Hello,

We build lines for fold-flat KN95 masks and need a new last module. It welds the mask's front seam, cuts the mask out of the web and discharges it. We will build 30 a year.

It has to make 50 masks a minute, round the clock, in a dry hall with some fibre dust. Our folding module delivers a 260 mm web folded to 130 mm. The web stands on edge, fold up, its middle 1048 mm above the floor, under up to 50 N of tension. A nose strip comes every 125.7 mm. The cut mask is 163 x 107 mm, and up to 3 mm thick at the nose strip. Its front edge is an arc of 120 mm radius, leaning 18 degrees from upright on the web. The waste must leave at the rear in one piece.

Your module also drives the folding module, which takes up to 10 N m. Its 22 mm keyed shaft end lies 615 mm above the floor, 206 mm behind the web and 160 mm inside its end face. The shaft turns once for two masks. We level the modules to within 0.5 mm.

Please stay within 2.2 m from the folding module's face, 1.15 m across, 1.4 m high (operators look over it) and 500 kg. The module must roll into place. You get 230 V at 20 A, and air at 6 bar.

An operator must be able to free the web by hand, without tools, wherever it is gripped, and to shift it against the cut by at least 30 mm. The fence and the stop buttons belong to the line. Its two-channel stop circuit must cut drive power and air, and so must any open cabinet door.

We are machine builders with our own machine shop. We have no moulds or casting patterns, and two fitters with a hoist assemble each module.

Regards

# The design

**What 50 masks a minute means**

One mask takes 1.2 s. The web runs at 50 x 125.7 / 60 = 105 mm/s. The shaft turns once for two masks, so it runs at 25 rpm. A roller that turns with it must be 2 x 125.7 / π = 80 mm in diameter. All pull rollers, the die and its anvil take that size and run 1:1 with the shaft.

**Welding a web that does not stop**

The folding module runs steadily. Indexing the web would mean moving 125.7 mm in perhaps 0.4 s. That peaks at 630 mm/s, six times the running speed, with the folding module dragged along. A fixed horn over a turning drum avoids this, but 5 mm of contact passes in 0.05 s, which is little for up to ten layers.

So the press flies with the web. It stays shut for 0.7 s over 73 mm, opens in 0.1 s, returns in 0.3 s and shuts in 0.1 s. This uses 92 mm of the 140 mm travel. The return needs 400 mm/s and about 10 m/s². With an estimated 35 kg that is 350 N. A 400 W servo on a 16 x 10 ball screw gives 1.27 x 2π / 0.010 x 0.9 = 720 N, and 500 mm/s at 3000 rpm. Two size 20 rails carry the press, and polyurethane buffers end its travel.

**The seam: horn, anvil and force**

A heated bar would scorch the web at every stop, so the weld is ultrasonic. The seam is 134 mm long and needs a 160 mm face. Half a wave in aluminium is about 168 mm at 15 kHz but 126 mm at 20 kHz, where so wide a face is harder to move evenly. I take 15 kHz and 2.6 kW. Two slots split the 7075 horn into three legs about 46 mm wide, because an unslotted block this wide would also ring sideways.

An 80 mm cylinder at 6 bar gives 5027 mm² x 0.6 = 3.0 kN. On a rib 3 mm wide that is 7.4 MPa. The booster's flange sits between hard phenolic laminate rings. They stand 0.3 mm proud of their seat, so the clamp ring squeezes them and the horn cannot back away. The cylinder stops on its own end cap, and the floating joint sets a gap of 0.2 mm. The anvil therefore cannot strike the horn.

**Cutting while rolling**

A flat die would need a second flying carriage and would cut about 325 mm of edge at once. A rotary die cuts only where it meets its anvil. It carries two outlines. The cheek edge slants 10 degrees, so its 80 mm are spread over 14 mm of web. The ridges stand 3 mm high, which lets the nose strip pass uncrushed. The die is hardened O1 and the anvil hardened 100Cr6. Ridges and bearer rings are ground together, so both meet the anvil. The die's screws press straight on its bearing blocks, without springs.

**Gripping the web and letting go**

Each pull stand has a steel roller and a TPU-covered one in sliding blocks. Two springs press with 170 N each as fitted and 340 N screwed in. At a friction of 0.3 the lower setting holds 100 N against 50 N of tension. Module 4 gears couple the rollers. Their teeth overlap by 8 mm, so 2 mm of web in the nip leaves them in mesh. If a nose strip opens the nip by its full 3 mm, the contact ratio drops to about 0.9 for a moment; how smoothly they then run is to be tested. Below 1 the teeth lose their drive, so longer ones, which still clear the roots with the nip shut, have to be worked out before release. A lever turns a flatted shaft, which pushes the blocks back by 11 - 7 - 0.2 = 3.8 mm. With flats 1 mm shallower the gap would be 2.8 mm, and a 3 mm nose strip would drag on the rubber. The die opens 4 mm by two handwheels, because 3 mm would leave the strip no play.

To shift the web, the operator opens the entry nip and winds a roller between two fixed ones. Its 45 mm of working travel lengthens the path by 44 mm, so the web that follows reaches the die that much later. The lead screws hold themselves. A lug behind the web takes an optional print mark sensor. It is 88 mm long, which puts its hole 10 mm below the fold; at 48 mm the hole would lie 30 mm above it.

**One shaft for everything in phase**

A servo on each stand would need electronic phasing, and the folding module would still want a shaft. One 750 W servo with a 25:1 reducer gives 2.39 x 25 x 0.94 = 56 N m, with a peak of 120. I estimate up to 40 N m for the die, 15 for each of two pull stands and 10 for the folding module. That makes 80 N m at worst.

Toothed belts under the deck link the stands. At peak, the belt pulls a roller's end with 120 / 0.0382 = 3.1 kN. Held only in the stand, the 22 mm shaft would bend over 129 mm, at 390 MPa. A third bearing in the deck cuts this to 66 mm and 200 MPa. At 56 N m that bearing carries about 2.7 kN, with the belts' pretension left out. Its life is (13.7 / 2.7)³ = 130 million turns, or about ten years round the clock. Pretension shortens this with the cube of the load, and keyways weaken the shaft: both lives have still to be worked out.

**Getting mask and waste out**

A loose mask on edge would tumble down a chute. Four flat belts grip it before its cut is finished and run 3 % faster than the web, which opens a gap. A 32:30 pulley pair could drive them, but would fix that lead, so they get their own 200 W gearmotor. The waste is 16 mm high at its narrowest. It runs over two spools to a knurled wheel on a rear arm, whose drive limits the current.

**Cabinet, materials and shop**

A welded frame would need machining after welding. Sawn 40 x 80 profile bolts up square, and its slots take the door fittings. The 15 mm aluminium deck carries the press, the stands and the line shaft.

Without moulds or patterns, the pieces suit a machine shop:
- The press's end plates and the stands' front and back plates are 6061, milled in two or three set-ups.
- Flat arm and guard plates are laser-cut.
- Cross plates and bearing blocks are C45, because the blocks slide on them.
- The stands' rollers are turned, and their seats ground.
- Doors and stack cover are folded DC01; the electrics plate is zinc-plated S235.

Motors, gearboxes, belts, rails, bearings and all electronics are bought. Bearings are sealed against fibres.

**Cables and stopping**

Leads and hoses reach the press in one rolling loop of 70 mm radius between two clamps. The stop circuit and a switch in each of the five door catches work one safety relay. It drops the contactor, disables the drives and dumps the air. The folding module closes the entry end.

**Assembly and service**

The fitters build the cabinet and put in the electrics and main drive. They build up the deck on a trestle, where both sides can be reached, and lower it by hoist. The main belt goes on through the open entry end with the motor slid back. The deck belts are laid on slack and tensioned by eccentric rollers, so no stand moves.

**Check against the brief**

- 50 masks a minute: drives and timing allow it. Weld quality in 0.7 s and the press's 0.1 s strokes are to be tested.
- Mask 163 x 107 mm: met by the die's outline. Its 3 mm of thickness fits between the ridges and between the discharge belts with next to nothing to spare, so that and a clean cut are to be tested. If the strip is crushed, the die must be milled deeper between its ridges.
- Waste in one piece: to be tested. Tongues of web between the masks must follow the strip through a 26 mm slot.
- Folding module's 10 N m: the motor and reducer cover it at peak, 80 against 120 N m. Whether the 30 mm belts are rated for 3.1 kN has to be checked with their maker. The steady load against 56 N m, and the belts' pull on the gearboxes' shafts, are to be tested.
- Offset of 0.5 mm: the rigid sleeve has no bearing and bends the shafts by an estimated 50 MPa. To be tested.
- Length 1.88 of 2.2 m, width 1.01 of 1.15 m, height 1.26 of 1.4 m: met.
- Mass: about 420 kg estimated, to be weighed.
- Rolling into place: met, with the feet screwed up, on four castors for 200 kg each.
- Supply: about 4 kW, or 17.4 A of the 20 A at a power factor of 1; the wiring plans for 19 A. To be tested, with the generator and all drives at full load together. Above 20 A, the drives need power factor correction.
- Freeing the web by hand: missed at the discharge belts. Met at the pull stands and the die, where a 3 mm nose strip has 3.8 - 3 = 0.8 mm and 4 - 3 = 1 mm of play. The shut press has to be pushed open with its air off, and the discharge belts have no release along their length but only give by about 3 mm. Both are to be tested. The scrap puller's sprung lever opens 35 x sin 8° = 4.9 mm; if a hand can't reach it from under the arm, it needs a handle outside. Without a release the belts miss the brief, whatever the test shows: before the first module ships, the front belts must be made to move clear of the web by hand, with the rollers at both their ends. How these rollers are guided and locked, and how the belts keep their tension, has to be worked out.
- Shift of 30 mm: met, 44 mm. This is not a full pitch; coarse phase is set by moving a belt by teeth.
- Stop circuit and doors: the wiring cuts drive power and air from both. If the only contactor sticks, the drives still lose their enable but not their power; if the only dump valve sticks, the air stays on. Whether each needs a monitored second one has to be worked out before release.
- Round the clock: to be tested. The deck bearings' ten years leave out pretension, and the life of the die, the seam anvil and the press's guides and hoses, at 26 million strokes a year, is open.

Other weak spots remain. The press frame gives by some tenths of a millimetre under 3 kN, so the full force probably ends once the web is about 0.6 mm thick. If the seam must be pressed thinner, the end plates must be made stiffer. Rollers and press are open on the deck, so the module must not run outside the line's fence.

The model that follows does not yet have the front belts' release. No module ships until that is made, and until a nose strip has been drawn by hand through each pull stand and the die, and a jammed mask out of the belts.

design.py (build123d, millimetres) builds the pieces and their assembly, and ends with product, the parts list, where each made piece names the folder of its shop programs. Its other words: bodies: what moves as one, the first standing still; joins: how the copies of a body hold; joints: a tree, each at 0 in the pose drawn; stops: copies that meet at the end of a range; couples: gears, screws, belts and cables; followers: pushed along until they touch; springs: their two ends; cables: drawn only; order: each copy with the way it comes from, and how far; show: about six seconds of the product at work; bends: pressed aside as the other moves; yearly: how many are made in a year; spec: the ratings, loads, sizes and flows of such a product; drives: what moves each axis; tools: tool points with their payload. Part 1 of 5:

FILE: design.py
"""Last module of a KN95 mask line: flying ultrasonic seam press, rotary die and discharge, 50 masks a minute.

x runs across the machine toward the handwheels, y along it. The folded web stands on edge, fold up, and runs toward -y.
"""
import math
from contextlib import contextmanager

from build123d import *


X, Y, Z = Vector(1, 0, 0), Vector(0, 1, 0), Vector(0, 0, 1)
LOW = (Align.CENTER, Align.CENTER, Align.MIN)
SIDES = (-1, 1)

# Metric threads, ISO 273 clearance holes and ISO 4762 heads
PITCH = {3: 0.5, 4: 0.7, 5: 0.8, 6: 1, 8: 1.25, 10: 1.5, 12: 1.75, 16: 2}
CORE = {3: 2.5, 4: 3.3, 5: 4.2, 6: 5, 8: 6.8, 10: 8.5, 12: 10.2, 16: 14}
CLEAR = {3: 3.4, 4: 4.5, 5: 5.5, 6: 6.6, 8: 9, 10: 11}
HEAD = {3: 5.5, 4: 7, 5: 8.5, 6: 10, 8: 13, 10: 16}
COUNTERBORE = {3: 6.5, 4: 8, 5: 10, 6: 11, 8: 14}
SOCKET = {3: 2.5, 4: 3, 5: 4, 6: 5, 8: 6, 10: 8}
BEARINGS = {"6205": (25, 52, 15), "6001": (12, 28, 8), "6900": (10, 22, 6), "6908": (40, 62, 12)}
JOURNAL_GRIP, SEAT_GRIP = 0.01, {"6205": 0.02, "6001": 0.01, "6900": 0.01, "6908": 0.02}  # bearings sit on k6 journals and in M7 seats
ROLLER_JOURNAL = BEARINGS["6205"][0] + JOURNAL_GRIP
BEARING_SEATS = {number: outside - SEAT_GRIP[number] for number, (_, outside, _) in BEARINGS.items()}
LEAD_IN = 0.8  # chamfer at the mouth of a bored seat
DOWEL_D, DOWEL_L = 6, 16  # ISO 2338 m6
DOWEL_DEPTH, DOWEL_SLOT = DOWEL_L / 2 + 1, (8, DOWEL_D + 0.04)

# Cabinet
CABINET_W, CABINET_L = 660, 1550
FRAME_Z, DECK_Z, DECK_T, DECK_SINK = 110, 810, 15, 10
PROFILE_W, PROFILE_H, PROFILE_R = 40, 80, 3
SLOT_W, SLOT_LIP, SLOT_ROOM, SLOT_DEEP = 8.2, 4.5, 20, 12.2
CORE_AT = PROFILE_W / 2
FRAME_TOP = DECK_Z - DECK_T
POST_L = FRAME_TOP - FRAME_Z
LONG_RAIL_L = CABINET_L - 2 * PROFILE_H
END_RAIL_L = CABINET_W - 2 * PROFILE_W
OPENING_H = POST_L - 2 * PROFILE_H
OPENING_Z = FRAME_Z + POST_L / 2
SIDE_OPENING = (LONG_RAIL_L - PROFILE_H) / 2
RAIL_X, END_Y, POST_Y = CABINET_W / 2 - CORE_AT, CABINET_L / 2 - CORE_AT, CABINET_L / 2 - PROFILE_W
FRAME_GRIP = 24  # profile left under a frame screw's head
FLOOR_T, FLOOR_TONGUE, FLOOR_REBATE = 8, 10, 0.5  # the floor lies in the lower rails' slots
FLOOR_Z = FRAME_Z + 3 * CORE_AT - SLOT_W / 2 + FLOOR_T
BEARER_W, BEARER_H, BEARER_T, BEARER_SCREWS = 220, 50, 4, (-75, 75)  # a folded pan between the long rails carries the main drive
DECK_NUTS = [(sx * RAIL_X, sy * 255) for sx in SIDES for sy in SIDES] + [(0, sy * END_Y) for sy in SIDES]
POST_CORES = [(sx * RAIL_X, sy * (POST_Y - CORE_AT)) for sx in SIDES for sy in SIDES]
CORNER_W, CORNER_L, CORNER_T = 105, 230, 10
CORNER_SCREWS = [(-CORE_AT, -3 * CORE_AT), (-CORE_AT, -105), (-85, -CORE_AT)]  # post, long rail, end rail
FOOT_AT, FOOT_D, FOOT_H, FOOT_STUD = (-53, -52), 80, 35, 80
CASTOR_AT, CASTOR_H, CASTOR_D, CASTOR_W, CASTOR_TRAIL = (-45, -185), 92, 75, 36, 52
CASTOR_HOLES = [(x, y) for x in (-30, 30) for y in (-30, 30)]

# Doors: x from the hinge post, y into the cabinet, z from the opening's middle
DOOR_T, DOOR_GAP, DOOR_EDGE, DOOR_SWING = 1.5, 3, 12, 90
PIVOT, HINGE_Z, HINGE_H = (11, 6), 160, 40
LEAF_X, LEAF_Z, LEAF_T = 24, 11, 4
FITTING_FRONT, FITTING_BACK, FITTING_GRIP = 14, 28, 6  # hinge and catch on the post
PULL_W, PULL_H, PULL_IN, PULL_RIM = 30, 94, 55, 3
PANEL_W, PANEL_H, PANEL_T = 394, 144, 2
PANEL_Y, PANEL_Z = -395, 294
PANEL_SCREWS = [(y, z) for y in (-187, 187) for z in (-54, 54)]

# Roller stands: x from the fixed roller, z from the deck
ROLLER_X, ROLLER_D = 45, 80
WEB_X, WEB_Z = ROLLER_X + ROLLER_D / 2, 1048
FOLD = 65  # a 260 web, folded, reaches this far above and below its middle
STAND_Y = {"entry": 557, "middle": -203, "die": -455, "belt": -655}
FLANGE_SCREW_L = 30  # its low head clears the belts
STAND_W, STAND_H, SIDE_T, CROSS_T = 120, 390, 15, 20
STAND_BACK, STAND_FRONT, CROSS_Z = -100, 220, 60
CROSS_LEVELS = (CROSS_Z + CROSS_T / 2, STAND_H - CROSS_T / 2)
CROSS_SCREW_Y, STAND_FOOT_Y, SIDE_SINK = 49, 28, 8.5
CROSS_DOWELS = (-28, 28)
BACK_WINDOW, FRONT_WINDOW, WINDOW_R = (76, 125, 340), (80, 95, 360), 10  # width, from, to
SIDE_HOLES_X = (-20, 100)
LIP_D, FLOAT = 44, 0.2
FORK_X, FORK_W, TONGUE_W, TONGUE_T = 38, 76.4, 66, 8
BLOCK_BACK, BLOCK_FRONT, BLOCK_W, GUIDE_PLAY = -34, 88, 76, (0.2, 0.3)
CAM_X, CAM_D, CAM_FLAT, CAM_JOURNAL, CAM_PLAY = 143, 22, 7, 15, 0.2
NIP_LIFT = CAM_D / 2 - CAM_FLAT - CAM_PLAY
BAR_W, BAR_T = 24, 15
LEVER_Z, LEVER_HEAD, LEVER_L, LEVER_STEM, LEVER_GRIP = 430, (28, 46, 16), 100, 11, 15
LEVER_ROOT = LEVER_HEAD[1] - LEVER_HEAD[0] / 2
SPRING_D, SPRING_WIRE, SPRING_L, SPRING_FREE, SPRING_COILS = 15.5, 2.8, 40, 44, 7
SPRING_SEAT = 12  # the spring's pocket in the bearing block
SPRING_X = ROLLER_D + BLOCK_FRONT - SPRING_SEAT
NIP_THREAD, NIP_IN, NIP_OUT, NIP_RELIEF = 12, 4, 4, 4
NIP_PILOT = NIP_IN + 4  # screwed right in, the pilot still leaves the lever its lift
NIP_COLLAR = STAND_FRONT - NIP_OUT
WHEEL_X, WHEEL_D, WHEEL_RIM, WHEEL_L, WHEEL_BORE, WHEEL_SET, WHEEL_STUB = 294, 66, 14, 30, 10, 8, 18
SLEEVE_D, SLEEVE_L, SLEEVE_THREAD = 16, WHEEL_X - STAND_FRONT - SIDE_T - NIP_IN, 22
SET_FLAT = WHEEL_BORE / 2 - 1  # where a set screw bears on a shaft
FACE_Z, FACE_L, NECK_D, SEAT_D, SEAT_Z = 105, 240, 32, 22, 57
SHAFT_D = SEAT_D - 0.02  # gears and pulleys slide on
CORE_D = 74  # under the rubber and in the belt grooves
COVER_BORE = CORE_D + 0.04
GEAR_M, GEAR_TEETH, GEAR_FACE, GEAR_L, GEAR_HUB, BACKLASH = 4, 20, 22, 39, 44, 0.25  # coarse teeth stay in mesh with 2 of web in the nip
GEAR_Z = SEAT_Z - GEAR_L
KEY_W, KEY_L, KEY_FLOOR, KEY_TOP = 6, 25, 7.5, 13.8  # DIN 6885 A 6 x 6 on a 22 shaft
KEYWAY_L = KEY_L + 0.2
WASHER_T, SHAFT_SHORT = 4, 0.5  # the shaft ends short of the hub, so that the end screw clamps
MARK_Z, TAB_T, TAB_LIP = 357, 5, (4, 12)
MARK_D, MARK_DEPTH = 14, 5  # the phase sensor drops out over this pocket in the die's neck

# The mask, folded: y along the web and z from its middle. Seam anvil and die share the arc of its front
SEAM_LEAN, SEAM_R, SEAM_SPAN = 18, 120, 66
SEAM_CENTRE = (-106, 10)  # across and along the horn's face
SEAM_RIB, SEAM_INSIDE = 3, 4  # the weld's width, and how far its middle lies inside the cut
MASK_CHEEK, MASK_CHIN, MASK_EAR, MASK_CORNER = -106, -49, 34, 8  # the ear edge cuts the corner between cheek and chin edges at 45 degrees
MASK_SHEAR = 10  # from the fold down, the cheek edge slants to the die's axis, so that it is cut bit by bit
MASK_T = 3  # its thickest place: ten layers and the folded nose strip
DIE_LAND_D, DIE_BEARER, DIE_MID = ROLLER_D - 2 * MASK_T, 20, WEB_Z - DECK_Z
RIDGE_LAND, RIDGE_FLANK = 0.2, 40
DIE_BAND = (DIE_MID + MASK_CHIN - 5, DIE_MID + FOLD + 6)  # the engraved length; the cut runs out over the fold

# Toothed belts HTD 8M under the deck
BELT_PITCH, PULLEY_TEETH, PULLEY_L, PULLEY_FLANGE, BELT_W, BELT_T = 8, 30, 36, 82, 30, 2.6
PULLEY_D = 75  # over the teeth
BELT_LEVELS = (GEAR_Z - 2 * PULLEY_L, GEAR_Z - 3 * PULLEY_L)  # undersides of the upper and the lower pulleys
SHAFT_HOLE = 42
DECK_SEAT, DECK_LIP_D = 13, 56  # a third bearing in the deck takes the belts' pull off each roller's end
TENSION_D, TENSION_W, TENSION_HUB, TENSION_L, TENSION_THROW, TENSION_GRIP, TENSION_POST = 62, 32, 38, 39, 6, 30, 28


def belt_span(length):
    return (length - PULLEY_TEETH * BELT_PITCH) / 2


# Main drive in the entry bay
LINE_X, LINE_Y, LINE_Z = -121, 565, 615
MAIN_X, MAIN_PULLEY_Y, MAIN_RATIO, MAIN_BELT = 12, 638, 25, 960
MAIN_Z = LINE_Z - math.sqrt(belt_span(MAIN_BELT) ** 2 - (MAIN_X - LINE_X) ** 2)
BEVEL_W, BEVEL_L, BEVEL_PILOT, BEVEL_HOLES = 100, 110, 60, [(x, z) for x in (-35, 35) for z in (-35, 35)]
HANGER_T, HANGER_DROP, HANGER_FRONT, HANGER_BACK_T = 12, 88, 682, 15
HANGER_BACKS = [LINE_Y + s * (BEVEL_L + HANGER_BACK_T) / 2 for s in SIDES]  # the gearbox hangs between two plates
EDGE_SCREWS = (-35, 35)  # in the edges of the hanger plates and the motor bracket
COUPLING_D, COUPLING_L, COUPLING_KEYWAY, COUPLING_SET = 45, 315, 50, (35, 280)
RUN_OUT_D, RUN_OUT_W = 29, 5  # the groove in which each of the coupling's keyways ends
BRACKET_Y, BRACKET_T, BRACKET_W, BRACKET_ABOVE = 618, 12, 114, 62
CHEEK_L, CHEEK_H, CHEEK_T, CHEEK_SCREWS = 110, 66, 12, ((35, 80), (14, 46))  # in its foot, and in its face
CHEEK_X = [s * (BRACKET_W - CHEEK_T) / 2 for s in SIDES]
MOTOR_BASE, MOTOR_BASE_Y = (146, 194, 12), 575
MOTOR_SCREW_X, MOTOR_SCREW_Y, NUT_BAR_T = (-65, 65), (-82, 82), 10
MOTOR_SLIDE = (-45, 10)  # along x, in slots of the floor: 28 of slack to lift the belt over its flanges, and 7 to tension it
MOTOR_BASE_SCREWS = [(x, y) for x in MOTOR_SCREW_X for y in MOTOR_SCREW_Y]
REDUCER_W, REDUCER_L, REDUCER_IN, REDUCER_NECK, REDUCER_PILOT = 90, 120, 75, 85, 60
REDUCER_HOLES = [(x, y) for x in (-35, 35) for y in (-35, 35)]
# Servo flanges: square, length, pilot, bolt circle, shaft, shaft length, screw
SERVO_750, SERVO_400 = (80, 145, 70, 90, 19, 35, 6), (60, 130, 50, 70, 14, 30, 5)
DISCHARGE_X = -135
DISCHARGE_FLANGE, DISCHARGE_H = (100, 25), 158
DISCHARGE_HOLES = [(x, y) for x in (-40, 40) for y in (-40, 40)]
# The belts under the deck: length, level, driving and driven shaft, and how far along the slack run its tension roller stands
DECK_BELTS = {
    "Middle belt": (1784, 0, Vector(ROLLER_X, STAND_Y["entry"]), Vector(ROLLER_X, STAND_Y["middle"]), 80),
    "Entry belt": (600, 1, Vector(LINE_X, LINE_Y), Vector(ROLLER_X, STAND_Y["entry"]), 85),
    "Die belt": (776, 1, Vector(ROLLER_X, STAND_Y["middle"]), Vector(ROLLER_X, STAND_Y["die"]), 80),
    "Discharge belt": (624, 0, Vector(DISCHARGE_X, STAND_Y["belt"]), Vector(ROLLER_X, STAND_Y["belt"]), 103),
}

# Flying press: y from its middle, z from the weld axis
PRESS_Y, PRESS_W, PRESS_T = 60, 155, 20
PRESS_BACK, PRESS_FRONT = -128, 265  # inner faces of the end plates
PRESS_Z, PRESS_TOP, PRESS_BAR = 840, 1205, 25
PRESS_SCREWS = [(s * (PRESS_W - PRESS_BAR) / 2, z - WEB_Z) for s in SIDES for z in (PRESS_Z + PRESS_BAR / 2, PRESS_TOP - PRESS_BAR / 2)]
PRESS_DOWELS = [(y, PRESS_Z + PRESS_BAR / 2 - WEB_Z) for y in (-35, 35)]
PRESS_WINDOW = (108, 885 - WEB_Z, 1162 - WEB_Z)
EAR_X, EAR_Y, EAR_ROLLER_Y, EAR_ROD_X = (56, 122), 130, 112, 72
TRAVERSE, STROKE, WELD_GAP = (-60, 80), 20, 0.2  # at either buffer the press is 13 clear of its neighbours
RAILS_X, RAIL_Y, RAIL_L, RAIL_PITCH = (-100, 240), 80, 300, 60
RAIL_W, RAIL_H, RAIL_SINK, CARRIAGE_W, CARRIAGE_L = 20, 17.5, 8.5, 44, 92
RAIL_HOLES = [RAIL_PITCH * k for k in range(-2, 3)]
CARRIAGE_HOLES = [(x, y) for x in (-16, 16) for y in (-25, 25)]
RAIL_PINS, RAIL_PIN_H = [(RAILS_X[0] - (RAIL_W + DOWEL_D) / 2, RAIL_Y + y) for y in (-120, 120)], 4  # the rear rail is pushed against them
BUFFER_X, BUFFER_Z, BUFFER_D, BUFFER_H = 28, 42, 20, 20
BUFFER_BLOCK, BUFFER_SCREWS = (45, 55, 20), (12, 35)
BUFFERS = {s: PRESS_Y + end + s * (PRESS_W / 2 + BUFFER_H) for s, end in zip(SIDES, TRAVERSE)}  # the faces of their blocks
RODS, ROD_D, ROD_END = [(y, z) for y in (-50, 50) for z in (-92, 92)], 20, 362
BUSH_D, BUSH_L, BUSH_FLANGE, BUSH_FLANGE_T = 32, 112, 42, 8
BUSH_HOLES = [(y, z) for y in (-15.2, 15.2) for z in (-15.2, 15.2)]
COLLAR_D, COLLAR_L = 34, 16
PLATEN_X, PLATEN_W, PLATEN_H = 135, 140, 224
CYLINDER_W, CYLINDER_L, CYLINDER_ROD, CYLINDER_PORTS = 98, 68.5, 25, (14, 50)
CYLINDER_HOLES = [(y, z) for y in (-38.5, 38.5) for z in (-38.5, 38.5)]
PORT_D, PORT_PITCH, FITTING_L = 13.16, 1.337, 21  # ports G1/4
HOSE_LANES, LEAD_LANES = [(-17, 888), (-17, 876)], [(-7, 884), (-7, 877)]  # y from the press's exit side, and z
HOSE_CLAMPS, HOSE_CLAMP_W = (-90, 225), 25
LOOP_X, LOOP_Y, LOOP_RUN, LOOP_CLAMP = -192, -6, 60, (76, 20, 16)  # leads and hoses roll in one loop between two clamps
LOOP_Z, LOOP_SCREWS = (DECK_Z + LOOP_CLAMP[2] / 2, 958), (-33, 33)
LOOP_LANES = {"reed 0": (24, 3), "reed 1": (19, 3), "hose 0": (10, 8), "hose 1": (0, 8), "earth": (-9, 4), "fan": (-15, 3), "transducer": (-23, 7)}  # x and diameter
CABLE_BRACKET_T, CABLE_BRACKET_SCREWS = 3, (914, 932)
JOINT_L = 70
SEAM_L, ANVIL_W, ANVIL_SCREWS, ANVIL_JACKS = 160, 40, (-55, 55), [(y, z) for y in (-13, 13) for z in (-30, 30)]
ANVIL_H = PLATEN_X - WEB_X - WELD_GAP
HORN_L, HORN_T, HORN_TIP, HORN_STEP, HORN_ROOT = 155, 44, 25, 77, 5
HORN_SLOT, HORN_SLOTS = (92, 11), (-28, 28)
BOOSTER_L, BOOSTER_D, BOOSTER_TAPER = 170, (44, 56), (45, 65)  # with its studs it rings at 15 kHz, and gains 1.4
NODE_Z, NODE_D, NODE_T = 89, 64, 5  # its flange lies on the node, between two hard rings
GLAND_D, GLAND_W, GLAND_NIP, SPANNER_D = 68, 4.8, 0.3, 6  # the rear ring stands out of the holder by the nip, so that the clamp ring squeezes
HOLDER_W, HOLDER_T, RING_D, RING_T, RING_CIRCLE = 156, 18, 112, 10, 96
HOLDER_X = PRESS_BACK - PRESS_T - HOLDER_T
HOLDER_SCREWS = [(y, z) for y in (-66, 66) for z in (-60, 60)]
HOLDER_DOWELS = [(y, 0) for y in (-66, 66)]
TRANSDUCER_L, TRANSDUCER_D, TRANSDUCER_SOCKET, STUD_HOLE = 155, 76, (80, 48), 24  # half a wave at 15 kHz; its socket: along it, and from its axis
COVER_L, COVER_T, COVER_IN = 282, 1.5, HOLDER_W + 0.4
COVER_X = PRESS_BACK - PRESS_T - 1
COVER_SCREWS, COVER_SCREW_X, COVER_PORT_X = (-40, 40), -5, -222
COVER_CABLE_X = WEB_X - HORN_L - BOOSTER_L - TRANSDUCER_SOCKET[0] - COVER_X
FAN_W, FAN_T, FAN_D, FAN_SPINDLE, GUARD_T = 140, 25, 134, 14, 2
FAN_HOLES = [(y, z) for y in (-62.25, 62.25) for z in (-62.25, 62.25)]
SCREW_X, SCREW_Z, SCREW_D, SCREW_LEAD, SCREW_L = -68, 895, 16, 10, 250
NUT_Y, NUT_BLOCK_W, NUT_BLOCK_T, NUT_D, NUT_FLANGE_T, NUT_SCREWS = 28, 70, 25, 28, 10, (-29, 29)
NUT_HOLES = [(19 * math.cos(math.radians(a)), 19 * math.sin(math.radians(a))) for a in (0, 45, 135, 180, 225, 315)]
SERVO_BRACKET_Y, SERVO_BRACKET_W, SERVO_BRACKET_T, SERVO_BRACKET_FOOT = 245, 112, 20, (156, 12)
SERVO_BRACKET_FEET, SERVO_BRACKET_DOWELS = (-69, 69), (-40, 40)
HOUSING_W, HOUSING_H, HOUSING_L, HOUSING_WALL = 96, 76, 90, 12
HOUSING_SCREWS = [(x, z) for x in (-41, 41) for z in (-29, 29)]
SENSOR_RAIL_X, SENSOR_RAIL_Y, SENSOR_RAIL, SENSOR_RAIL_SCREWS = 286, 75, (20, 14, 290), (-130, 130)
SENSORS_Y, SENSOR_SCREWS, LIMIT = (-95, 0, 95), (-10, 10), 62  # the limits lie this far from the middle of the travel
FLAG_T, FLAG_SCREWS = 2, (870 - WEB_Z, 905 - WEB_Z)

# Take-up: y from its middle
GUIDE_Y, GUIDE_L, GUIDE_W, GUIDE_T, GUIDE_LEG = 362, 190, 130, 12, 35
GUIDE_Z, GUIDE_SPAN, GUIDE_NOSE = 848, 315, 250
GUIDE_LEVELS = (GUIDE_Z + GUIDE_T, GUIDE_Z + GUIDE_T + GUIDE_SPAN)  # the plates' inner faces
GUIDE_SCREWS = (GUIDE_LEG / 2, GUIDE_L / 2, GUIDE_L - GUIDE_LEG / 2)
GUIDE_ROLLER_D, GUIDE_ROLLER_L, GUIDE_ROLLER_Z, GUIDE_ROLLER_Y = 34, 170, 961, 46
BEHIND_WEB, BEFORE_WEB = WEB_X - GUIDE_ROLLER_D / 2, WEB_X + GUIDE_ROLLER_D / 2
AXLE_D, IDLER_BORE = 12, 20
YOKE_X, YOKE_T, YOKE_ARM, YOKE_SPAN = (142, 164), 30, 10, (957, 1133)
LEAD_Z, LEAD_THREAD, LEAD_NUT_D, LEAD_NUT_FLANGE = (890, 1156), 10, 16, 4
TAKE_UP = (-45, 4)
POST_X, POST_W, POST_SCREWS = (176, 192), 40, (-12, 12)
MITRE_M, MITRE_TEETH, MITRE_BACK, MITRE_FACE = 1.5, 20, 30, 6
MITRE_X = POST_X[1] + MITRE_BACK
GUIDE_WHEEL_Z, TAKE_UP_SHAFT_D = 1223, WHEEL_BORE - 0.04
LUG_W, LUG_H, LUG_SHEET, LUG_SCREWS = 34, 88, 3, [(13, y) for y in (-10, 10)]

# Outfeed: x from the web, y from the belt stand's side
NOSE_W, NOSE_L, NOSE_T, NOSE_EAR = 72, 385, 14, 15
IDLER_D, IDLER_X, IDLER_Y, BACKER_Y = 38, 22, -360, -50
INFEED_L, INFEED_Y = 50, -20  # from the die stand's side: the belts have a mask 98 behind the die, before its cut is finished
STAGGER = 18  # the front idlers stand back by this, so that the belts can give round a mask and its nose strip
FLAT_W, FLAT_T, FLAT_Z = 18, 3.2, (216, 267)  # belts' middles above the deck; they press 0.4 into each other
GROOVE_W = FLAT_W + 2
DISCHARGE_RATIO = 1.03 * ROLLER_D / (CORE_D + FLAT_T)  # the belts, down in their grooves, run 3 % faster than the web
COVERS = [(FACE_Z, FLAT_Z[0] - GROOVE_W / 2), (FLAT_Z[0] + GROOVE_W / 2, FLAT_Z[1] - GROOVE_W / 2), (FLAT_Z[1] + GROOVE_W / 2, FACE_Z + FACE_L)]
NOSE_SPAN = (CROSS_LEVELS[0] + NOSE_T / 2, CROSS_LEVELS[1] - NOSE_T / 2)
IDLER_Z = 95

# Scrap arm: x from its inner end, y from its middle, z from the deck
ARM_X, ARM_Y, ARM_L, ARM_W, ARM_H = -225, -692, 400, 166, 153
ARM_SIDE_T, ARM_TOP_T, ARM_END_T, ARM_LEG, ARM_UNDER, ARM_FOOT_T = 8, 5, 10, 105, 50, 20
ARM_IN = ARM_W / 2 - ARM_SIDE_T
ARM_SLOT_W, ARM_SLOT_X, ARM_PORT = 26, -225, (45, 45)
ARM_TOP_SCREWS = (-45, -140, -235, -355)
ARM_END_TOP_SCREWS = ((-30, 30), (-52, -28, 28, 52))  # in the inner and the outer end
ARM_END_SCREWS = {-ARM_END_T / 2: (60, 125), ARM_END_T / 2 - ARM_L: (68, 135)}
ARM_FOOT_SCREWS, ARM_DECK_SCREWS = (-40, -85), [(-40, y) for y in (-30, 45)]
UPRIGHT_X, UPRIGHT_Y, UPRIGHT_W, UPRIGHT_H, UPRIGHT_T, UPRIGHT_SCREWS = -268, -60, 96, 137, 10, (-30, 30)
SPOOLS, SPOOL_L, SPOOL_BORE = [(12, 104), (-23, 52)], 70, 10.2
PULLER_X, PULLER_Z, PULLER_D, PINCH_D = -310, 100, 50, 30
PULLER_HOLES = [(-18, -18), (-18, 18), (30, 0)]
PINCH_X = PULLER_X - (PULLER_D + PINCH_D) / 2
PINCH_UP, PINCH_DOWN, PINCH_W, PINCH_L, PINCH_SEAT = 35, 32, 20, 60, 3
PINCH_SPRING_D, PINCH_SPRING_WIRE, PINCH_SPRING_L, PINCH_SPRING_FREE, PINCH_SPRING_COILS = 12, 1.2, 36, 46, 8

# Electrics behind the rear doors: y and z on the plate, then width, height, depth and grams
PLATE_X, PLATE_Y, PLATE_W, PLATE_H, PLATE_T, PLATE_FOOT = -75, -270, 760, 440, 4, 50
PLATE_SCREWS = (-320, 0, 320)
LUG_L, LUG_T = 12, 3
DEVICES = {
    "Main servo drive": (300, 320, 70, 170, 160, 1500, "servo drive 230 V 750 W, 5.5 A, peak 16.5 A, with safe torque off"),
    "Traverse servo drive": (210, 320, 45, 170, 150, 1000, "servo drive 230 V 400 W, 2.8 A, peak 8.4 A, with safe torque off"),
    "Discharge motor drive": (130, 320, 45, 160, 120, 800, "brushless motor drive 230 V 200 W, 1.7 A, peak 4 A"),
    "Controller": (-10, 340, 160, 90, 80, 600, "motion PLC 24 V, 16 inputs, 12 outputs 2 A, two pulse axes"),
    "Safety relay": (-150, 340, 45, 100, 115, 350, "two-channel safety relay 24 V for stop buttons and door switches, seven contacts 6 A"),
    "Power supply": (-245, 330, 63, 125, 114, 1000, "enclosed power supply 230 V to 24 V 240 W, 10 A"),
    "Scrap motor drive": (-330, 330, 45, 110, 80, 200, "DC motor drive 24 V 3 A, peak 8 A, with speed control, current limit and fuse"),
    "Line socket": (320, 110, 44, 94, 30, 150, "heavy-duty socket 16 pole + PE, 500 V 25 A"),
    "Main breaker": (230, 110, 36, 90, 72, 240, "lockable circuit breaker 2 pole C25 230 V"),
    "Contactor": (150, 110, 45, 80, 90, 350, "contactor 25 A, coil 24 V with suppressor"),
    "Terminal strip": (0, 110, 180, 50, 45, 300, "terminal strip 24 way with earth bar and fuses, 500 V 32 A"),
    "Press valve": (-180, 110, 60, 123, 22, 220, "pneumatic solenoid valve 5/2 with spring return, G1/4, 24 V DC 3 W, with throttling silencers"),
    "Air regulator": (-290, 110, 53, 150, 60, 450, "filter regulator G1/4 with gauge and 24 V dump valve, 10 bar"),
}
EARTHS = {
    "plate": Vector(PLATE_X, -284, FLOOR_Z + 40), "floor": Vector(-165, -304, FLOOR_Z), "deck": Vector(-242, -340, FRAME_TOP), "frame": Vector(CORE_AT - RAIL_X, -CORE_AT, FLOOR_Z + 40),
    "press": Vector(PRESS_BACK - PRESS_T, LOOP_Y, 892), "strap": Vector(PRESS_BACK - PRESS_T, LOOP_Y, 874), "cover": Vector(-260, LOOP_Y, WEB_Z - COVER_IN / 2 - COVER_T),
}
EARTH_WASHERS = {4: (4.3, 8, 0.5), 8: (8.4, 15, 0.8)}  # DIN 6798 A: hole, outside, thickness
GENERATOR_BACK, GENERATOR_FEET = 50, [(38, y) for y in (-150, 150)] + [(265, y) for y in (-210, 210)]
GROMMETS = {"stack": (-226, -130), "servo": (-150, 455), "air": (-170, -130), "sensors": (262, 258), "discharge": (-135, -560), "die": (125, -340)}
GROMMET_HOLE, GROMMET_BORE = 36, 28


# ---------------------------------------------------------------- features that many pieces share

def aim(point, way, across=None):
    """The place at a point whose z axis runs along way, and whose x axis runs along across."""
    return Location(Plane(point, x_dir=across, z_dir=way))


def sink(points, way, d, depth):
    with Locations(*[aim(p, way) for p in points]):
        Cylinder(d / 2, depth, align=LOW, mode=Mode.SUBTRACT)


def drill(points, way, d, depth, flat=False):
    """Drilled holes from the points along way; flat: with a square floor, as a seat."""
    sink(points, way, d, depth)


def ream(points, way, d, depth):
    sink(points, way, d, depth)


def tap(points, way, size, depth, through=False):
    """Tapped holes; a blind one is drilled three pitches deeper."""
    sink(points, way, size, depth)
    if not through:
        sink(points, way, CORE[size], depth + 3 * PITCH[size])


def counterbore(points, way, size, depth, head):
    """Through holes for cap screws, whose heads lie `head` deep."""
    drill(points, way, CLEAR[size], depth)
    drill(points, way, COUNTERBORE[size], head, flat=True)


def lead_in(points, way, d):
    """The chamfer at the mouth of a bored seat."""
    with Locations(*[aim(p, way) for p in points]):
        Cone(d / 2 + LEAD_IN, d / 2, LEAD_IN, align=LOW, mode=Mode.SUBTRACT)


def bored_seat(points, way, d, depth):
    sink(points, way, d, depth)
    lead_in(points, way, d)


def dowel_holes(points, way, depth=DOWEL_DEPTH):
    ream(points, way, DOWEL_D, depth)


def dowel_slot(point, way, along):
    with BuildSketch(Plane(point, x_dir=along, z_dir=way)) as slot:
        SlotOverall(*DOWEL_SLOT)
    extrude(slot.sketch, amount=DOWEL_DEPTH, dir=way, mode=Mode.SUBTRACT)


def dowel_seats(points, way):
    """Where a piece goes over two pins: a hole locates it, and a slot that points to the hole clocks it."""
    first, second = map(Vector, points)
    dowel_holes([first], way)
    dowel_slot(second, way, second - first)


def block(xs, ys, zs, mode=Mode.ADD):
    """A box between two values of each coordinate."""
    with Locations(Vector(*(sum(pair) / 2 for pair in (xs, ys, zs)))):
        Box(*(abs(b - a) for a, b in (xs, ys, zs)), mode=mode)


def boss(point, way, d, length):
    with Locations(aim(point, way)):
        Cylinder(d / 2, length, align=LOW)


def both(width):
    return (-width / 2, width / 2)


def steps(start, lengths, edge=0.5):
    """Outline (radius, z) of a stepped shaft from (diameter, end) pairs, with its outer corners chamfered."""
    points, z = [], start
    for k, (d, end) in enumerate(lengths):
        before = lengths[k - 1][0] if k else 0
        after = lengths[k + 1][0] if k + 1 < len(lengths) else 0
        points += [(d / 2 - edge, z), (d / 2, z + edge)] if d - before > 2 * edge else [(d / 2, z)]
        points += [(d / 2, end - edge), (d / 2 - edge, end)] if d - after > 2 * edge else [(d / 2, end)]
        z = end
    return points


def section(outside, inside=None):
    """Half the section of a turned piece, to be revolved about z."""
    inside = inside or [(0, outside[0][1]), (0, outside[-1][1])]
    with BuildSketch(Plane.XZ) as half:
        with BuildLine():
            Polyline(*outside, *reversed(inside), close=True)
        make_face()
    return half.sketch


def bore(start, lengths, edge=0.5):
    """Outline of a stepped bore, with a lead-in at each mouth."""
    points, z = [], start
    for d, end in lengths:
        points += [(d / 2, z), (d / 2, end)]
        z = end
    (r0, z0), (r1, z1) = points[0], points[-1]
    return [(r0 + edge, z0), (r0, z0 + edge), *points[1:-1], (r1, z1 - edge), (r1 + edge, z1)]


def keyway(z):
    """A shaft's keyway on its +x side, centred at z."""
    with BuildSketch(Plane.YZ.offset(KEY_FLOOR)) as way:
        with Locations((0, z)):
            SlotOverall(KEYWAY_L, KEY_W, rotation=90)
    extrude(way.sketch, amount=SEAT_D / 2, mode=Mode.SUBTRACT)


def hub_keyway(zs):
    block((0, KEY_TOP), both(KEY_W), zs, Mode.SUBTRACT)


def folded(plane, points, thickness, length):
    """Sheet folded along the inside corner points of a plane, with an inner radius of one thickness; it lies to their right."""
    with BuildSketch(plane) as strip:
        with BuildLine():
            inner = FilletPolyline(*points, radius=thickness)
            offset(amount=thickness, side=Side.RIGHT)
        make_face()
    return extrude(strip.sketch, amount=length, mode=Mode.PRIVATE)


def leaning(points):
    """Points across and along the seam, as y and z of the press."""
    c, s = math.cos(math.radians(SEAM_LEAN)), math.sin(math.radians(SEAM_LEAN))
    return [(u * c - v * s, u * s + v * c) for u, v in points]


def belt_line(wheels):
    """A belt's way, counterclockwise round wheels (centre, radius); one with a negative radius presses on its back."""
    runs = []
    for (a, ra), (b, rb) in zip(wheels, wheels[1:] + wheels[:1]):
        out = (b - a).normalized().rotate(Axis.Z, -math.degrees(math.acos((ra - rb) / (b - a).length)))
        runs.append((a + out * ra, b + out * rb))
    return [edge for (start, end), (following, _) in zip(runs, runs[1:] + runs[:1])
            for edge in (Edge.make_line(start, end), Edge.make_tangent_arc(end, end - start, following))]


def belt_wheels(name):
    """The two pulleys of a belt under the deck, along x, and its tension roller where the belt is taut."""
    length, _, driver, driven, along = DECK_BELTS[name]
    pitch = PULLEY_TEETH * BELT_PITCH / math.tau - PULLEY_D / 2
    near, far = 0, (PULLEY_D + TENSION_D) / 2
    while far - near > 0.01:
        middle = (near + far) / 2
        wheels = [(Vector(), PULLEY_D / 2), (X * (driven - driver).length, PULLEY_D / 2), (Vector(along, middle), -TENSION_D / 2 - BELT_T)]
        if sum(edge.length for edge in belt_line([(centre, r + pitch) for centre, r in wheels])) > length:
            near = middle
        else:
            far = middle
    return wheels


BELT_WHEELS = {name: belt_wheels(name) for name in DECK_BELTS}
# Where each tension roller stands; its screw lies beside its axis, along the belt
TENSIONERS = {name: aim(driver, Z, driven - driver) * Pos(BELT_WHEELS[name][2][0]) for name, (_, _, driver, driven, _) in DECK_BELTS.items()}
TENSION_SCREWS = {name: (place * Pos(TENSION_THROW, 0, 0)).position for name, place in TENSIONERS.items()}


# ---------------------------------------------------------------- cabinet

def profile_section():
    """Slotted profile 40 x 80, slot 8."""
    lip, floor = CORE_AT - SLOT_LIP, CORE_AT - SLOT_DEEP
    half = [(SLOT_W / 2, CORE_AT + 1), (SLOT_W / 2, lip), (SLOT_ROOM / 2, lip), (SLOT_ROOM / 2, 13), (4.8, floor)]
    with BuildSketch() as profile:
        RectangleRounded(PROFILE_W, PROFILE_H, PROFILE_R)
        with Locations(*[Location((0, s * CORE_AT), a) for s in SIDES for a in (90, -90, 90 - 90 * s)]):
            Polygon(*half, *[(-x, y) for x, y in reversed(half)], align=None, mode=Mode.SUBTRACT)
        void = [(lip, 7), (11, 7), (5.8, SLOT_DEEP), (-5.8, SLOT_DEEP), (-11, 7), (-lip, 7)]
        Polygon(*void, *[(-x, -y) for x, y in void], align=None, mode=Mode.SUBTRACT)
        with GridLocations(PROFILE_W - 10, PROFILE_H - 10, 2, 2):
            Rectangle(5, 5, mode=Mode.SUBTRACT)
        with GridLocations(1, PROFILE_W, 1, 2):
            Circle(CORE[8] / 2, mode=Mode.SUBTRACT)
    return profile.sketch


def tap_cores(length, cores=(-CORE_AT, CORE_AT), depth=30):
    for z, way in ((0, Z), (length, -Z)):
        tap([(0, y, z) for y in cores], way, 8, depth, through=True)


def make_post():
    """Its +x and +y faces look outward."""
    with BuildPart() as post:
        extrude(profile_section(), amount=POST_L)
        tap_cores(POST_L, [-CORE_AT], 20)
        counterbore([(0, PROFILE_H / 2, z) for z in (3 * CORE_AT, POST_L - 3 * CORE_AT)], -Y, 8, PROFILE_H, PROFILE_H - FRAME_GRIP)
        counterbore([(CORE_AT, CORE_AT, z) for z in (CORE_AT, POST_L - CORE_AT)], -X, 8, PROFILE_W, PROFILE_W - FRAME_GRIP)
    return post.part


def make_long_rail():
    with BuildPart() as rail:
        extrude(profile_section(), amount=LONG_RAIL_L)
        tap_cores(LONG_RAIL_L, [-CORE_AT])
        counterbore([(0, PROFILE_H / 2, LONG_RAIL_L / 2 + s * CORE_AT) for s in SIDES], -Y, 8, PROFILE_H, PROFILE_H - FRAME_GRIP)
    return rail.part


def make_end_rail():
    with BuildPart() as rail:
        extrude(profile_section(), amount=END_RAIL_L)
        tap_cores(END_RAIL_L, [CORE_AT])
    return rail.part


def make_mid_post():
    with BuildPart() as post:
        extrude(profile_section(), amount=OPENING_H)
        tap_cores(OPENING_H)
    return post.part


STAND_FEET = [(x, s * STAND_FOOT_Y) for x in (STAND_BACK - SIDE_T / 2, STAND_FRONT + SIDE_T / 2) for s in SIDES]
GUIDE_FEET = [(x, GUIDE_Y + s * (GUIDE_W + GUIDE_T) / 2) for x in GUIDE_SCREWS[::2] for s in SIDES]
SERVO_FEET, SERVO_DOWELS = ([(SCREW_X + x, SERVO_BRACKET_Y + SERVO_BRACKET_T / 2) for x in xs] for xs in (SERVO_BRACKET_FEET, SERVO_BRACKET_DOWELS))
BUFFER_FEET = [(BUFFER_X, face + s * y) for s, face in BUFFERS.items() for y in BUFFER_SCREWS]
HANGER_SCREWS = [(LINE_X + x, y) for x in EDGE_SCREWS for y in HANGER_BACKS]
RAIL_SCREWS = [(x, RAIL_Y + y) for x in RAILS_X for y in RAIL_HOLES]


def make_deck():
    """Its top lies at z = 0."""
    def top(points, x0=0, y0=0):
        return [(x0 + x, y0 + y, 0) for x, y in points]

    shafts = [(ROLLER_X, y) for y in STAND_Y.values()]
    with BuildPart() as deck:
        with BuildSketch():
            RectangleRounded(CABINET_W, CABINET_L, PROFILE_R)
            with Locations(*shafts):
                Circle(DECK_LIP_D / 2, mode=Mode.SUBTRACT)
            with Locations((DISCHARGE_X, STAND_Y["belt"])):
                Circle(SHAFT_HOLE / 2, mode=Mode.SUBTRACT)
            with Locations(*GROMMETS.values()):
                Circle(GROMMET_HOLE / 2, mode=Mode.SUBTRACT)
        extrude(amount=-DECK_T)
        bored_seat(top(shafts), -Z, BEARING_SEATS["6908"], DECK_SEAT)
        counterbore(top(DECK_NUTS + POST_CORES + HANGER_SCREWS), -Z, 8, DECK_T, DECK_SINK)
        drill([p for y in STAND_Y.values() for p in top(STAND_FEET, ROLLER_X, y)] + top(BUFFER_FEET), -Z, CLEAR[8], DECK_T)
        drill(top(GUIDE_FEET), -Z, CLEAR[6], DECK_T)
        dowel_holes(top(SERVO_DOWELS + RAIL_PINS), -Z, DECK_T)
        tap(TENSION_SCREWS.values(), -Z, 10, DECK_T, through=True)
        tap(top(DISCHARGE_HOLES, DISCHARGE_X, STAND_Y["belt"]) + top(ARM_DECK_SCREWS, ARM_X, ARM_Y) + top(SERVO_FEET), -Z, 8, DECK_T, through=True)
        tap(top(RAIL_SCREWS) + top([(0, y) for y in SENSOR_RAIL_SCREWS], SENSOR_RAIL_X, SENSOR_RAIL_Y), -Z, 5, DECK_T, through=True)
        tap(top([(x, 0) for x in LOOP_SCREWS], LOOP_X, LOOP_Y), -Z, 4, DECK_T, through=True)
        tap([EARTHS["deck"] - Z * DECK_Z], Z, 4, 8)
    return deck.part


MOTOR_BASE_HOLES = [(MAIN_X + x, MOTOR_BASE_Y + y) for x, y in MOTOR_BASE_SCREWS]
PLATE_HOLES = [(PLATE_X + PLATE_FOOT / 2 + 5, PLATE_Y + y) for y in PLATE_SCREWS]
GENERATOR_HOLES = [(x, PANEL_Y + y) for x, y in GENERATOR_FEET]


def motor_slots():
    """The slots in which the main drive slides, in the floor and in the bearer under it."""
    with BuildSketch(mode=Mode.PRIVATE) as slots:
        with Locations(*[(x + sum(MOTOR_SLIDE) / 2, y) for x, y in MOTOR_BASE_HOLES]):
            SlotCenterToCenter(MOTOR_SLIDE[1] - MOTOR_SLIDE[0], CLEAR[8])
    return slots.sketch


def make_floor():
    with BuildPart() as floor:
        with BuildSketch():
            Rectangle(END_RAIL_L + 2 * FLOOR_TONGUE, LONG_RAIL_L - 1)
            Rectangle(END_RAIL_L - 1, CABINET_L - 2 * PROFILE_W + 2 * FLOOR_TONGUE)
            add(motor_slots(), mode=Mode.SUBTRACT)
        extrude(amount=FLOOR_T)
        with BuildSketch(Plane.XY.offset(FLOOR_T)):
            Rectangle(CABINET_W, CABINET_L)
            Rectangle(END_RAIL_L - 4, CABINET_L - 2 * PROFILE_W - 4, mode=Mode.SUBTRACT)
        extrude(amount=-FLOOR_REBATE, mode=Mode.SUBTRACT)
        tap([(x, y, FLOOR_T) for x, y in PLATE_HOLES + GENERATOR_HOLES], -Z, 6, FLOOR_T, through=True)
        tap([EARTHS["floor"] + Z * (FLOOR_T - FLOOR_Z)], -Z, 4, FLOOR_T, through=True)
    return floor.part


BEARER_Z, BEARER_SCREW_Z = FLOOR_Z - FLOOR_T, FRAME_Z + CORE_AT


def make_motor_bearer():
    """A pan, open downward, whose ends are screwed to the long rails; its top lies at z = 0"""
    x, y, relief = END_RAIL_L / 2 - BEARER_T, BEARER_W / 2 - BEARER_T, BEARER_T + 0.5
    with BuildPart() as bearer:
        add(folded(Plane.YZ.offset(relief - x), [(y, -BEARER_H), (y, -BEARER_T), (-y, -BEARER_T), (-y, -BEARER_H)], BEARER_T, 2 * (x - relief)))
        add(folded(Plane.XZ.offset(relief - y), [(x, -BEARER_H), (x, -BEARER_T), (-x, -BEARER_T), (-x, -BEARER_H)], BEARER_T, 2 * (y - relief)))
        extrude(Pos(0, -MOTOR_BASE_Y) * motor_slots(), amount=-BEARER_T, mode=Mode.SUBTRACT)
        sink([(-END_RAIL_L / 2, y, BEARER_SCREW_Z - BEARER_Z) for y in BEARER_SCREWS], X, CLEAR[8], END_RAIL_L)
    return bearer.part


def make_nut_bar():
    """It slides under the bearer with the motor"""
    with BuildPart() as bar:
        with BuildSketch():
            RectangleRounded(2 * MOTOR_SCREW_X[1] + 24, 24, 3)
        extrude(amount=NUT_BAR_T)
        tap([(x, 0, NUT_BAR_T) for x in MOTOR_SCREW_X], -Z, 8, NUT_BAR_T, through=True)
    return bar.part


def make_corner_plate():
    """The cabinet's corner lies at its origin."""
    with BuildPart() as plate:
        with BuildSketch():
            RectangleRounded(CORNER_W, CORNER_L, PROFILE_R, align=Align.MAX)
        extrude(amount=CORNER_T / 2, both=True)
        drill([(x, y, CORNER_T / 2) for x, y in CORNER_SCREWS], -Z, CLEAR[8], CORNER_T)
        tap([(*FOOT_AT, CORNER_T / 2)], -Z, 16, CORNER_T, through=True)
        tap([(CASTOR_AT[0] + x, CASTOR_AT[1] + y, CORNER_T / 2) for x, y in CASTOR_HOLES], -Z, 8, CORNER_T, through=True)
    return plate.part


LEAF_HOLES = [(LEAF_X, s * HINGE_Z + t * LEAF_Z) for s in SIDES for t in SIDES]


def make_door(opening, with_panel=False):
    """A sheet folded inward at its top, its bottom and its free edge."""
    half, edge, relief = OPENING_H / 2 - DOOR_GAP, opening - DOOR_GAP, 2 * DOOR_T + 0.5
    inside = half - DOOR_T
    with BuildPart() as door:
        add(folded(Plane.YZ.offset(DOOR_GAP), [(DOOR_EDGE, inside), (DOOR_T, inside), (DOOR_T, -inside), (DOOR_EDGE, -inside)], DOOR_T, edge - relief - DOOR_GAP))
        add(folded(Plane.XY.offset(relief - half), [(edge - 20, DOOR_T), (edge - DOOR_T, DOOR_T), (edge - DOOR_T, DOOR_EDGE)], DOOR_T, 2 * (half - relief)))
        with BuildSketch(Plane.XZ):
            with Locations((opening - PULL_IN, 0)):
                Rectangle(PULL_W + 0.4, PULL_H + 0.4)
            with Locations(*LEAF_HOLES):
                Circle(CLEAR[4] / 2)
            if with_panel:
                with Locations((PANEL_Y + LONG_RAIL_L / 2, PANEL_Z - OPENING_Z)):
                    Rectangle(PANEL_W + 4, PANEL_H + 4)
        extrude(amount=-DOOR_T, mode=Mode.SUBTRACT)
    return door.part


def make_side_door():
    return make_door(SIDE_OPENING)


def make_generator_door():
    return make_door(SIDE_OPENING, with_panel=True)


def make_end_door():
    return make_door(END_RAIL_L)


def make_generator_panel():
    with BuildPart() as panel:
        with BuildSketch():
            RectangleRounded(PANEL_W, PANEL_H, 2)
            with Locations((-110, -2)):  # display
                RectangleRounded(130, 90, 8, mode=Mode.SUBTRACT)
            with Locations((12, 32)):  # power meter
                Rectangle(56, 24, mode=Mode.SUBTRACT)
            with Locations((10, -35)):  # switch
                Rectangle(20, 30, mode=Mode.SUBTRACT)
            with Locations((97, -3)):  # tuning knob
                Circle(27, mode=Mode.SUBTRACT)
                with PolarLocations(36, 4, 45):
                    Circle(1.5, mode=Mode.SUBTRACT)
            for z, d in ((27, 8), (-54, 15)):  # lamp and test button
                with Locations((170, z)):
                    Circle(d / 2, mode=Mode.SUBTRACT)
            with Locations(*PANEL_SCREWS):
                Circle(CLEAR[3] / 2, mode=Mode.SUBTRACT)
        extrude(amount=PANEL_T)
    return panel.part


def lug_holes(name):
    y, z, _, height = DEVICES[name][:4]
    return [(y, z + s * (height + LUG_L) / 2) for s in SIDES]

def make_mounting_plate():
    """The devices hang on its face at x = 0."""
    with BuildPart() as plate:
        add(folded(Plane.XZ.offset(-PLATE_W / 2), [(PLATE_T, PLATE_H), (PLATE_T, PLATE_T), (PLATE_FOOT, PLATE_T)], PLATE_T, PLATE_W))
        sink([(x - PLATE_X, y - PLATE_Y, 0) for x, y in PLATE_HOLES], Z, CLEAR[6], PLATE_T)
        tap([(0, y, z) for name in DEVICES for y, z in lug_holes(name)] + [EARTHS["plate"] - Vector(PLATE_X, PLATE_Y, FLOOR_Z)], X, 4, PLATE_T, through=True)
    return plate.part


# ---------------------------------------------------------------- roller stands

def make_side_plate(window, front):
    """Its outer face lies at z = SIDE_T; y runs up the stand."""
    width, low, high = window
    with BuildPart() as plate:
        with BuildSketch():
            Rectangle(STAND_W, STAND_H, align=(Align.CENTER, Align.MIN))
            with Locations((0, (low + high) / 2)):
                RectangleRounded(width, high - low, WINDOW_R, mode=Mode.SUBTRACT)
        extrude(amount=SIDE_T)
        counterbore([(s * CROSS_SCREW_Y, z, SIDE_T) for s in SIDES for z in CROSS_LEVELS], -Z, 8, SIDE_T, SIDE_SINK)
        tap([(s * STAND_FOOT_Y, 0, SIDE_T / 2) for s in SIDES], Y, 8, 22)
        if front:
            tap([(0, z, SIDE_T) for z in CROSS_LEVELS], -Z, NIP_THREAD, SIDE_T, through=True)
        else:
            for z in CROSS_LEVELS:
                dowel_seats([(y, z, 0) for y in CROSS_DOWELS], Z)
    return plate.part


def make_stand_back_plate():
    return make_side_plate(BACK_WINDOW, front=False)


def make_stand_front_plate():
    return make_side_plate(FRONT_WINDOW, front=True)


def bearing_seat():
    """The seat of a 6205, open upward, over a lip."""
    bored_seat([(0, 0, CROSS_T)], -Z, BEARING_SEATS["6205"], BEARINGS["6205"][2])
    sink([(0, 0, CROSS_T)], -Z, LIP_D, CROSS_T)


def make_cross_plate():
    """A fork with two tongues for the sliding block. The upper one is the lower one turned over."""
    step = (CROSS_T - TONGUE_T) / 2
    with BuildPart() as plate:
        block((STAND_BACK, STAND_FRONT), both(STAND_W), (0, CROSS_T))
        for width, z, depth in ((TONGUE_W, 0, CROSS_T), (FORK_W, 0, step), (FORK_W, CROSS_T - step, step)):
            with BuildSketch(Plane.XY.offset(z)):
                with Locations((FORK_X, 0)):
                    RectangleRounded(STAND_FRONT, width, 7, align=(Align.MIN, Align.CENTER))
            extrude(amount=depth, mode=Mode.SUBTRACT)
        chamfer([e for e in edges().filter_by(Axis.Z).group_by(Axis.X)[-1] if abs(e.center().Y) < TONGUE_W / 2 + 1], 2)  # leads the block on
        bearing_seat()
        dowel_holes([(STAND_BACK, y, CROSS_T / 2) for y in CROSS_DOWELS], X)
        for x, way in ((STAND_BACK, X), (STAND_FRONT, -X)):
            tap([(x, s * CROSS_SCREW_Y, CROSS_T / 2) for s in SIDES], way, 8, 21)
        tap([(CAM_X, s * CROSS_SCREW_Y, CROSS_T) for s in SIDES], -Z, 6, CROSS_T, through=True)
        for s in SIDES:
            tap([(x, s * STAND_W / 2, CROSS_T / 2) for x in SIDE_HOLES_X], -s * Y, 6, 13)
    return plate.part


def make_bearing_block():
    face = CAM_X - ROLLER_D + CAM_FLAT + CAM_PLAY  # the camshaft pushes here
    with BuildPart() as slider:
        with BuildSketch():
            with Locations((BLOCK_BACK, 0)):
                RectangleRounded(BLOCK_FRONT - BLOCK_BACK, BLOCK_W, 2, align=(Align.MIN, Align.CENTER))
            with Locations((face, 0)):
                RectangleRounded(CAM_D + 2, CAM_D + 10, 4.5, align=(Align.MAX, Align.CENTER), mode=Mode.SUBTRACT)
        extrude(amount=CROSS_T)
        for s in SIDES:
            block((BLOCK_BACK, BLOCK_FRONT), (s * (TONGUE_W - GUIDE_PLAY[0]) / 2, s * BLOCK_W), [CROSS_T / 2 + z for z in both(TONGUE_T + GUIDE_PLAY[1])], Mode.SUBTRACT)
        bearing_seat()
        drill([(BLOCK_FRONT, 0, CROSS_T / 2)], -X, SPRING_D + 0.5, SPRING_SEAT, flat=True)
    return slider.part


KEY_LEVELS = [GEAR_Z + GEAR_L / 2] + [z + PULLEY_L / 2 for z in BELT_LEVELS]


def roller_outline(end, face):
    """Gear and pulley seat from z = end, two bearing seats, and the outline of the face between them."""
    shoulder = STAND_H - CROSS_T - FLOAT
    plain = steps(end + SHAFT_SHORT, [(SHAFT_D, SEAT_Z), (ROLLER_JOURNAL, CROSS_Z + CROSS_T), (NECK_D, FACE_Z), (ROLLER_D, FACE_Z + FACE_L),
                                      (NECK_D, shoulder), (ROLLER_JOURNAL, shoulder + BEARINGS["6205"][2])])
    return [p for p in plain if p[1] <= FACE_Z and p[0] <= NECK_D / 2] + face + [p for p in plain if p[1] >= FACE_Z + FACE_L and p[0] <= NECK_D / 2]


def make_roller(end, face):
    with BuildPart() as roller:
        revolve(section(roller_outline(end, face)), Axis.Z)
        for z in KEY_LEVELS:
            if z > end:
                keyway(z)
        tap([(0, 0, end + SHAFT_SHORT)], Z, 8, 20)
    return roller.part


def make_pull_roller():
    return make_roller(BELT_LEVELS[1], steps(FACE_Z, [(ROLLER_D, FACE_Z + FACE_L)]))


def make_anvil_roller():
    return make_roller(BELT_LEVELS[1], steps(FACE_Z, [(ROLLER_D, FACE_Z + FACE_L)], edge=1))


def make_belt_roller():
    lands = [step for low, high in COVERS for step in ((CORE_D, low), (ROLLER_D, high))]
    return make_roller(BELT_LEVELS[0], steps(FACE_Z, lands[1:]))


def make_nip_roller():
    return make_roller(GEAR_Z, steps(FACE_Z, [(CORE_D, FACE_Z + FACE_L)]))


def make_cover(length):
    with BuildPart() as cover:
        with BuildSketch():
            Circle(ROLLER_D / 2)
            Circle(COVER_BORE / 2, mode=Mode.SUBTRACT)
        extrude(amount=length)
    return cover.part


def make_rubber_cover():
    return make_cover(FACE_L)


def make_lower_cover():
    return make_cover(COVERS[0][1] - COVERS[0][0])


def make_middle_cover():
    return make_cover(COVERS[1][1] - COVERS[1][0])


def make_upper_cover():
    return make_cover(COVERS[2][1] - COVERS[2][0])


MASK_PITCH = math.pi * ROLLER_D / 2
DIE_PHASE = (PRESS_Y - STAND_Y["die"] + MASK_PITCH / GEAR_TEETH) % MASK_PITCH  # the seam's distance from the nip, with the die's gear in mesh


def mask_outline():
    """The cut round a folded mask, 163 x 107: its front along the seam, then its chin, ear and cheek edges. It is open above the fold."""
    top = DIE_BAND[1] - DIE_MID + 4
    nose, ear = [(MASK_CHEEK + (FOLD - z) * math.tan(math.radians(MASK_SHEAR)), z) for z in (top, MASK_CHIN + MASK_EAR)]
    with BuildSketch(mode=Mode.PRIVATE) as mask:
        Polygon(nose, ear, (ear[0] + MASK_EAR, MASK_CHIN), (SEAM_R, MASK_CHIN), (SEAM_R, top), align=None)
        with Locations(Location(leaning([SEAM_CENTRE])[0], 180)):
            Circle(SEAM_R, mode=Mode.INTERSECT)
        fillet([v for v in vertices() if v.Y < 0], MASK_CORNER)
    return Wire(mask.edges().sort_by(Axis.Y)[:-1])


def ridge_planes(pitch):
    """The outline wrapped on the die, as it rolls off at the nip: planes across the ridge, x to its side and y out of the roller."""
    planes, radius = [], ROLLER_D / 2
    for edge in mask_outline().order_edges():
        count = math.ceil(edge.length / pitch * (1 if edge.length > 4 * MASK_CORNER else 3))
        for k in range(bool(planes), count + 1):
            point, way = edge @ (k / count), edge % (k / count)
            out = -X.rotate(Axis.Z, -math.degrees((point.X + DIE_PHASE) / radius))
            along = out.cross(Z) * way.X + Z * way.Y
            planes.append(Plane(out * radius + Z * (DIE_MID + point.Y), x_dir=out.cross(along), z_dir=along))
    return planes


def make_die_blank(band=ROLLER_D):
    """Two bearer rings run on the anvil roller; between them lies the band that is engraved."""
    land, top, edge = DIE_LAND_D / 2, ROLLER_D / 2, FACE_Z + FACE_L
    middle = [(land, DIE_BAND[0]), (band / 2, DIE_BAND[0]), (band / 2, DIE_BAND[1]), (land, DIE_BAND[1])] * (band > DIE_LAND_D)
    with BuildPart() as blank:
        add(make_roller(GEAR_Z, [(top - 1, FACE_Z), (top, FACE_Z + 1), (top, FACE_Z + DIE_BEARER), (land, FACE_Z + DIE_BEARER + 1), *middle,
                                 (land, edge - DIE_BEARER / 2 - 1), (top, edge - DIE_BEARER / 2), (top, edge - 1), (top - 1, edge)]))
        drill([(NECK_D / 2, 0, MARK_Z)], -X, MARK_D, MARK_DEPTH, flat=True)  # the phase sensor's mark
    return blank.part


def make_die_roller():
    """Two masks to a turn. Their ridges are ground with the bearers, so they meet the anvil; the waste stays one strip, along the web's lower edge"""
    depth = (ROLLER_D - DIE_LAND_D) / 2 + 0.5
    crest, foot = RIDGE_LAND / 2, RIDGE_LAND / 2 + depth * math.tan(math.radians(RIDGE_FLANK))
    with BuildPart(mode=Mode.PRIVATE) as ridge:
        corners = ((-foot, -depth), (foot, -depth), (crest, 0), (-crest, 0))
        add(Solid.make_loft([Wire.make_polygon([plane.from_local_coords(p) for p in corners]) for plane in ridge_planes(5)]))
        split(bisect_by=Plane.XY.offset(DIE_BAND[1]), keep=Keep.BOTTOM)
    with BuildPart() as die:
        add(make_die_blank(band=DIE_LAND_D))
        with PolarLocations(0, 2):
            add(ridge.part)
    return die.part


def make_roller_gear():
    pitch_r, angle = GEAR_M * GEAR_TEETH / 2, math.radians(20)
    base, tip, root = pitch_r * math.cos(angle), pitch_r + GEAR_M, pitch_r - 1.25 * GEAR_M

    def flank(r, side):
        roll = math.acos(base / max(r, base))
        half = (math.pi * GEAR_M / 2 - BACKLASH) / (2 * pitch_r) + math.tan(angle) - angle - math.tan(roll) + roll
        return (r * math.cos(half), side * r * math.sin(half))

    with BuildPart() as gear:
        with BuildSketch(mode=Mode.PRIVATE) as tooth:
            with BuildLine():
                for side in SIDES:
                    Line(flank(root, side), flank(base, side))
                    ThreePointArc(flank(base, side), flank((base + pitch_r) / 2, side), flank(pitch_r, side))
                    ThreePointArc(flank(pitch_r, side), flank((pitch_r + tip) / 2, side), flank(tip, side))
                Line(flank(tip, -1), flank(tip, 1))
                Polyline(flank(root, -1), (root - 1, 0), flank(root, 1))
            make_face()
        with BuildSketch():
            Circle(root)
            with PolarLocations(0, GEAR_TEETH):
                add(tooth.sketch)
            fillet([v for v in vertices() if abs(math.hypot(v.X, v.Y) - root) < 0.01], 0.45 * GEAR_M)
        extrude(amount=GEAR_FACE)
        revolve(section(steps(0, [(GEAR_HUB, GEAR_L)])), Axis.Z)
        revolve(section(bore(0, [(SEAT_D, GEAR_L)])), Axis.Z, mode=Mode.SUBTRACT)
        hub_keyway((0, GEAR_L))
    return gear.part


def make_spacer():
    with BuildPart() as spacer:
        revolve(section(steps(0, [(38, PULLEY_L)]), bore(0, [(SEAT_D, PULLEY_L)])), Axis.Z)
        hub_keyway((0, PULLEY_L))
    return spacer.part
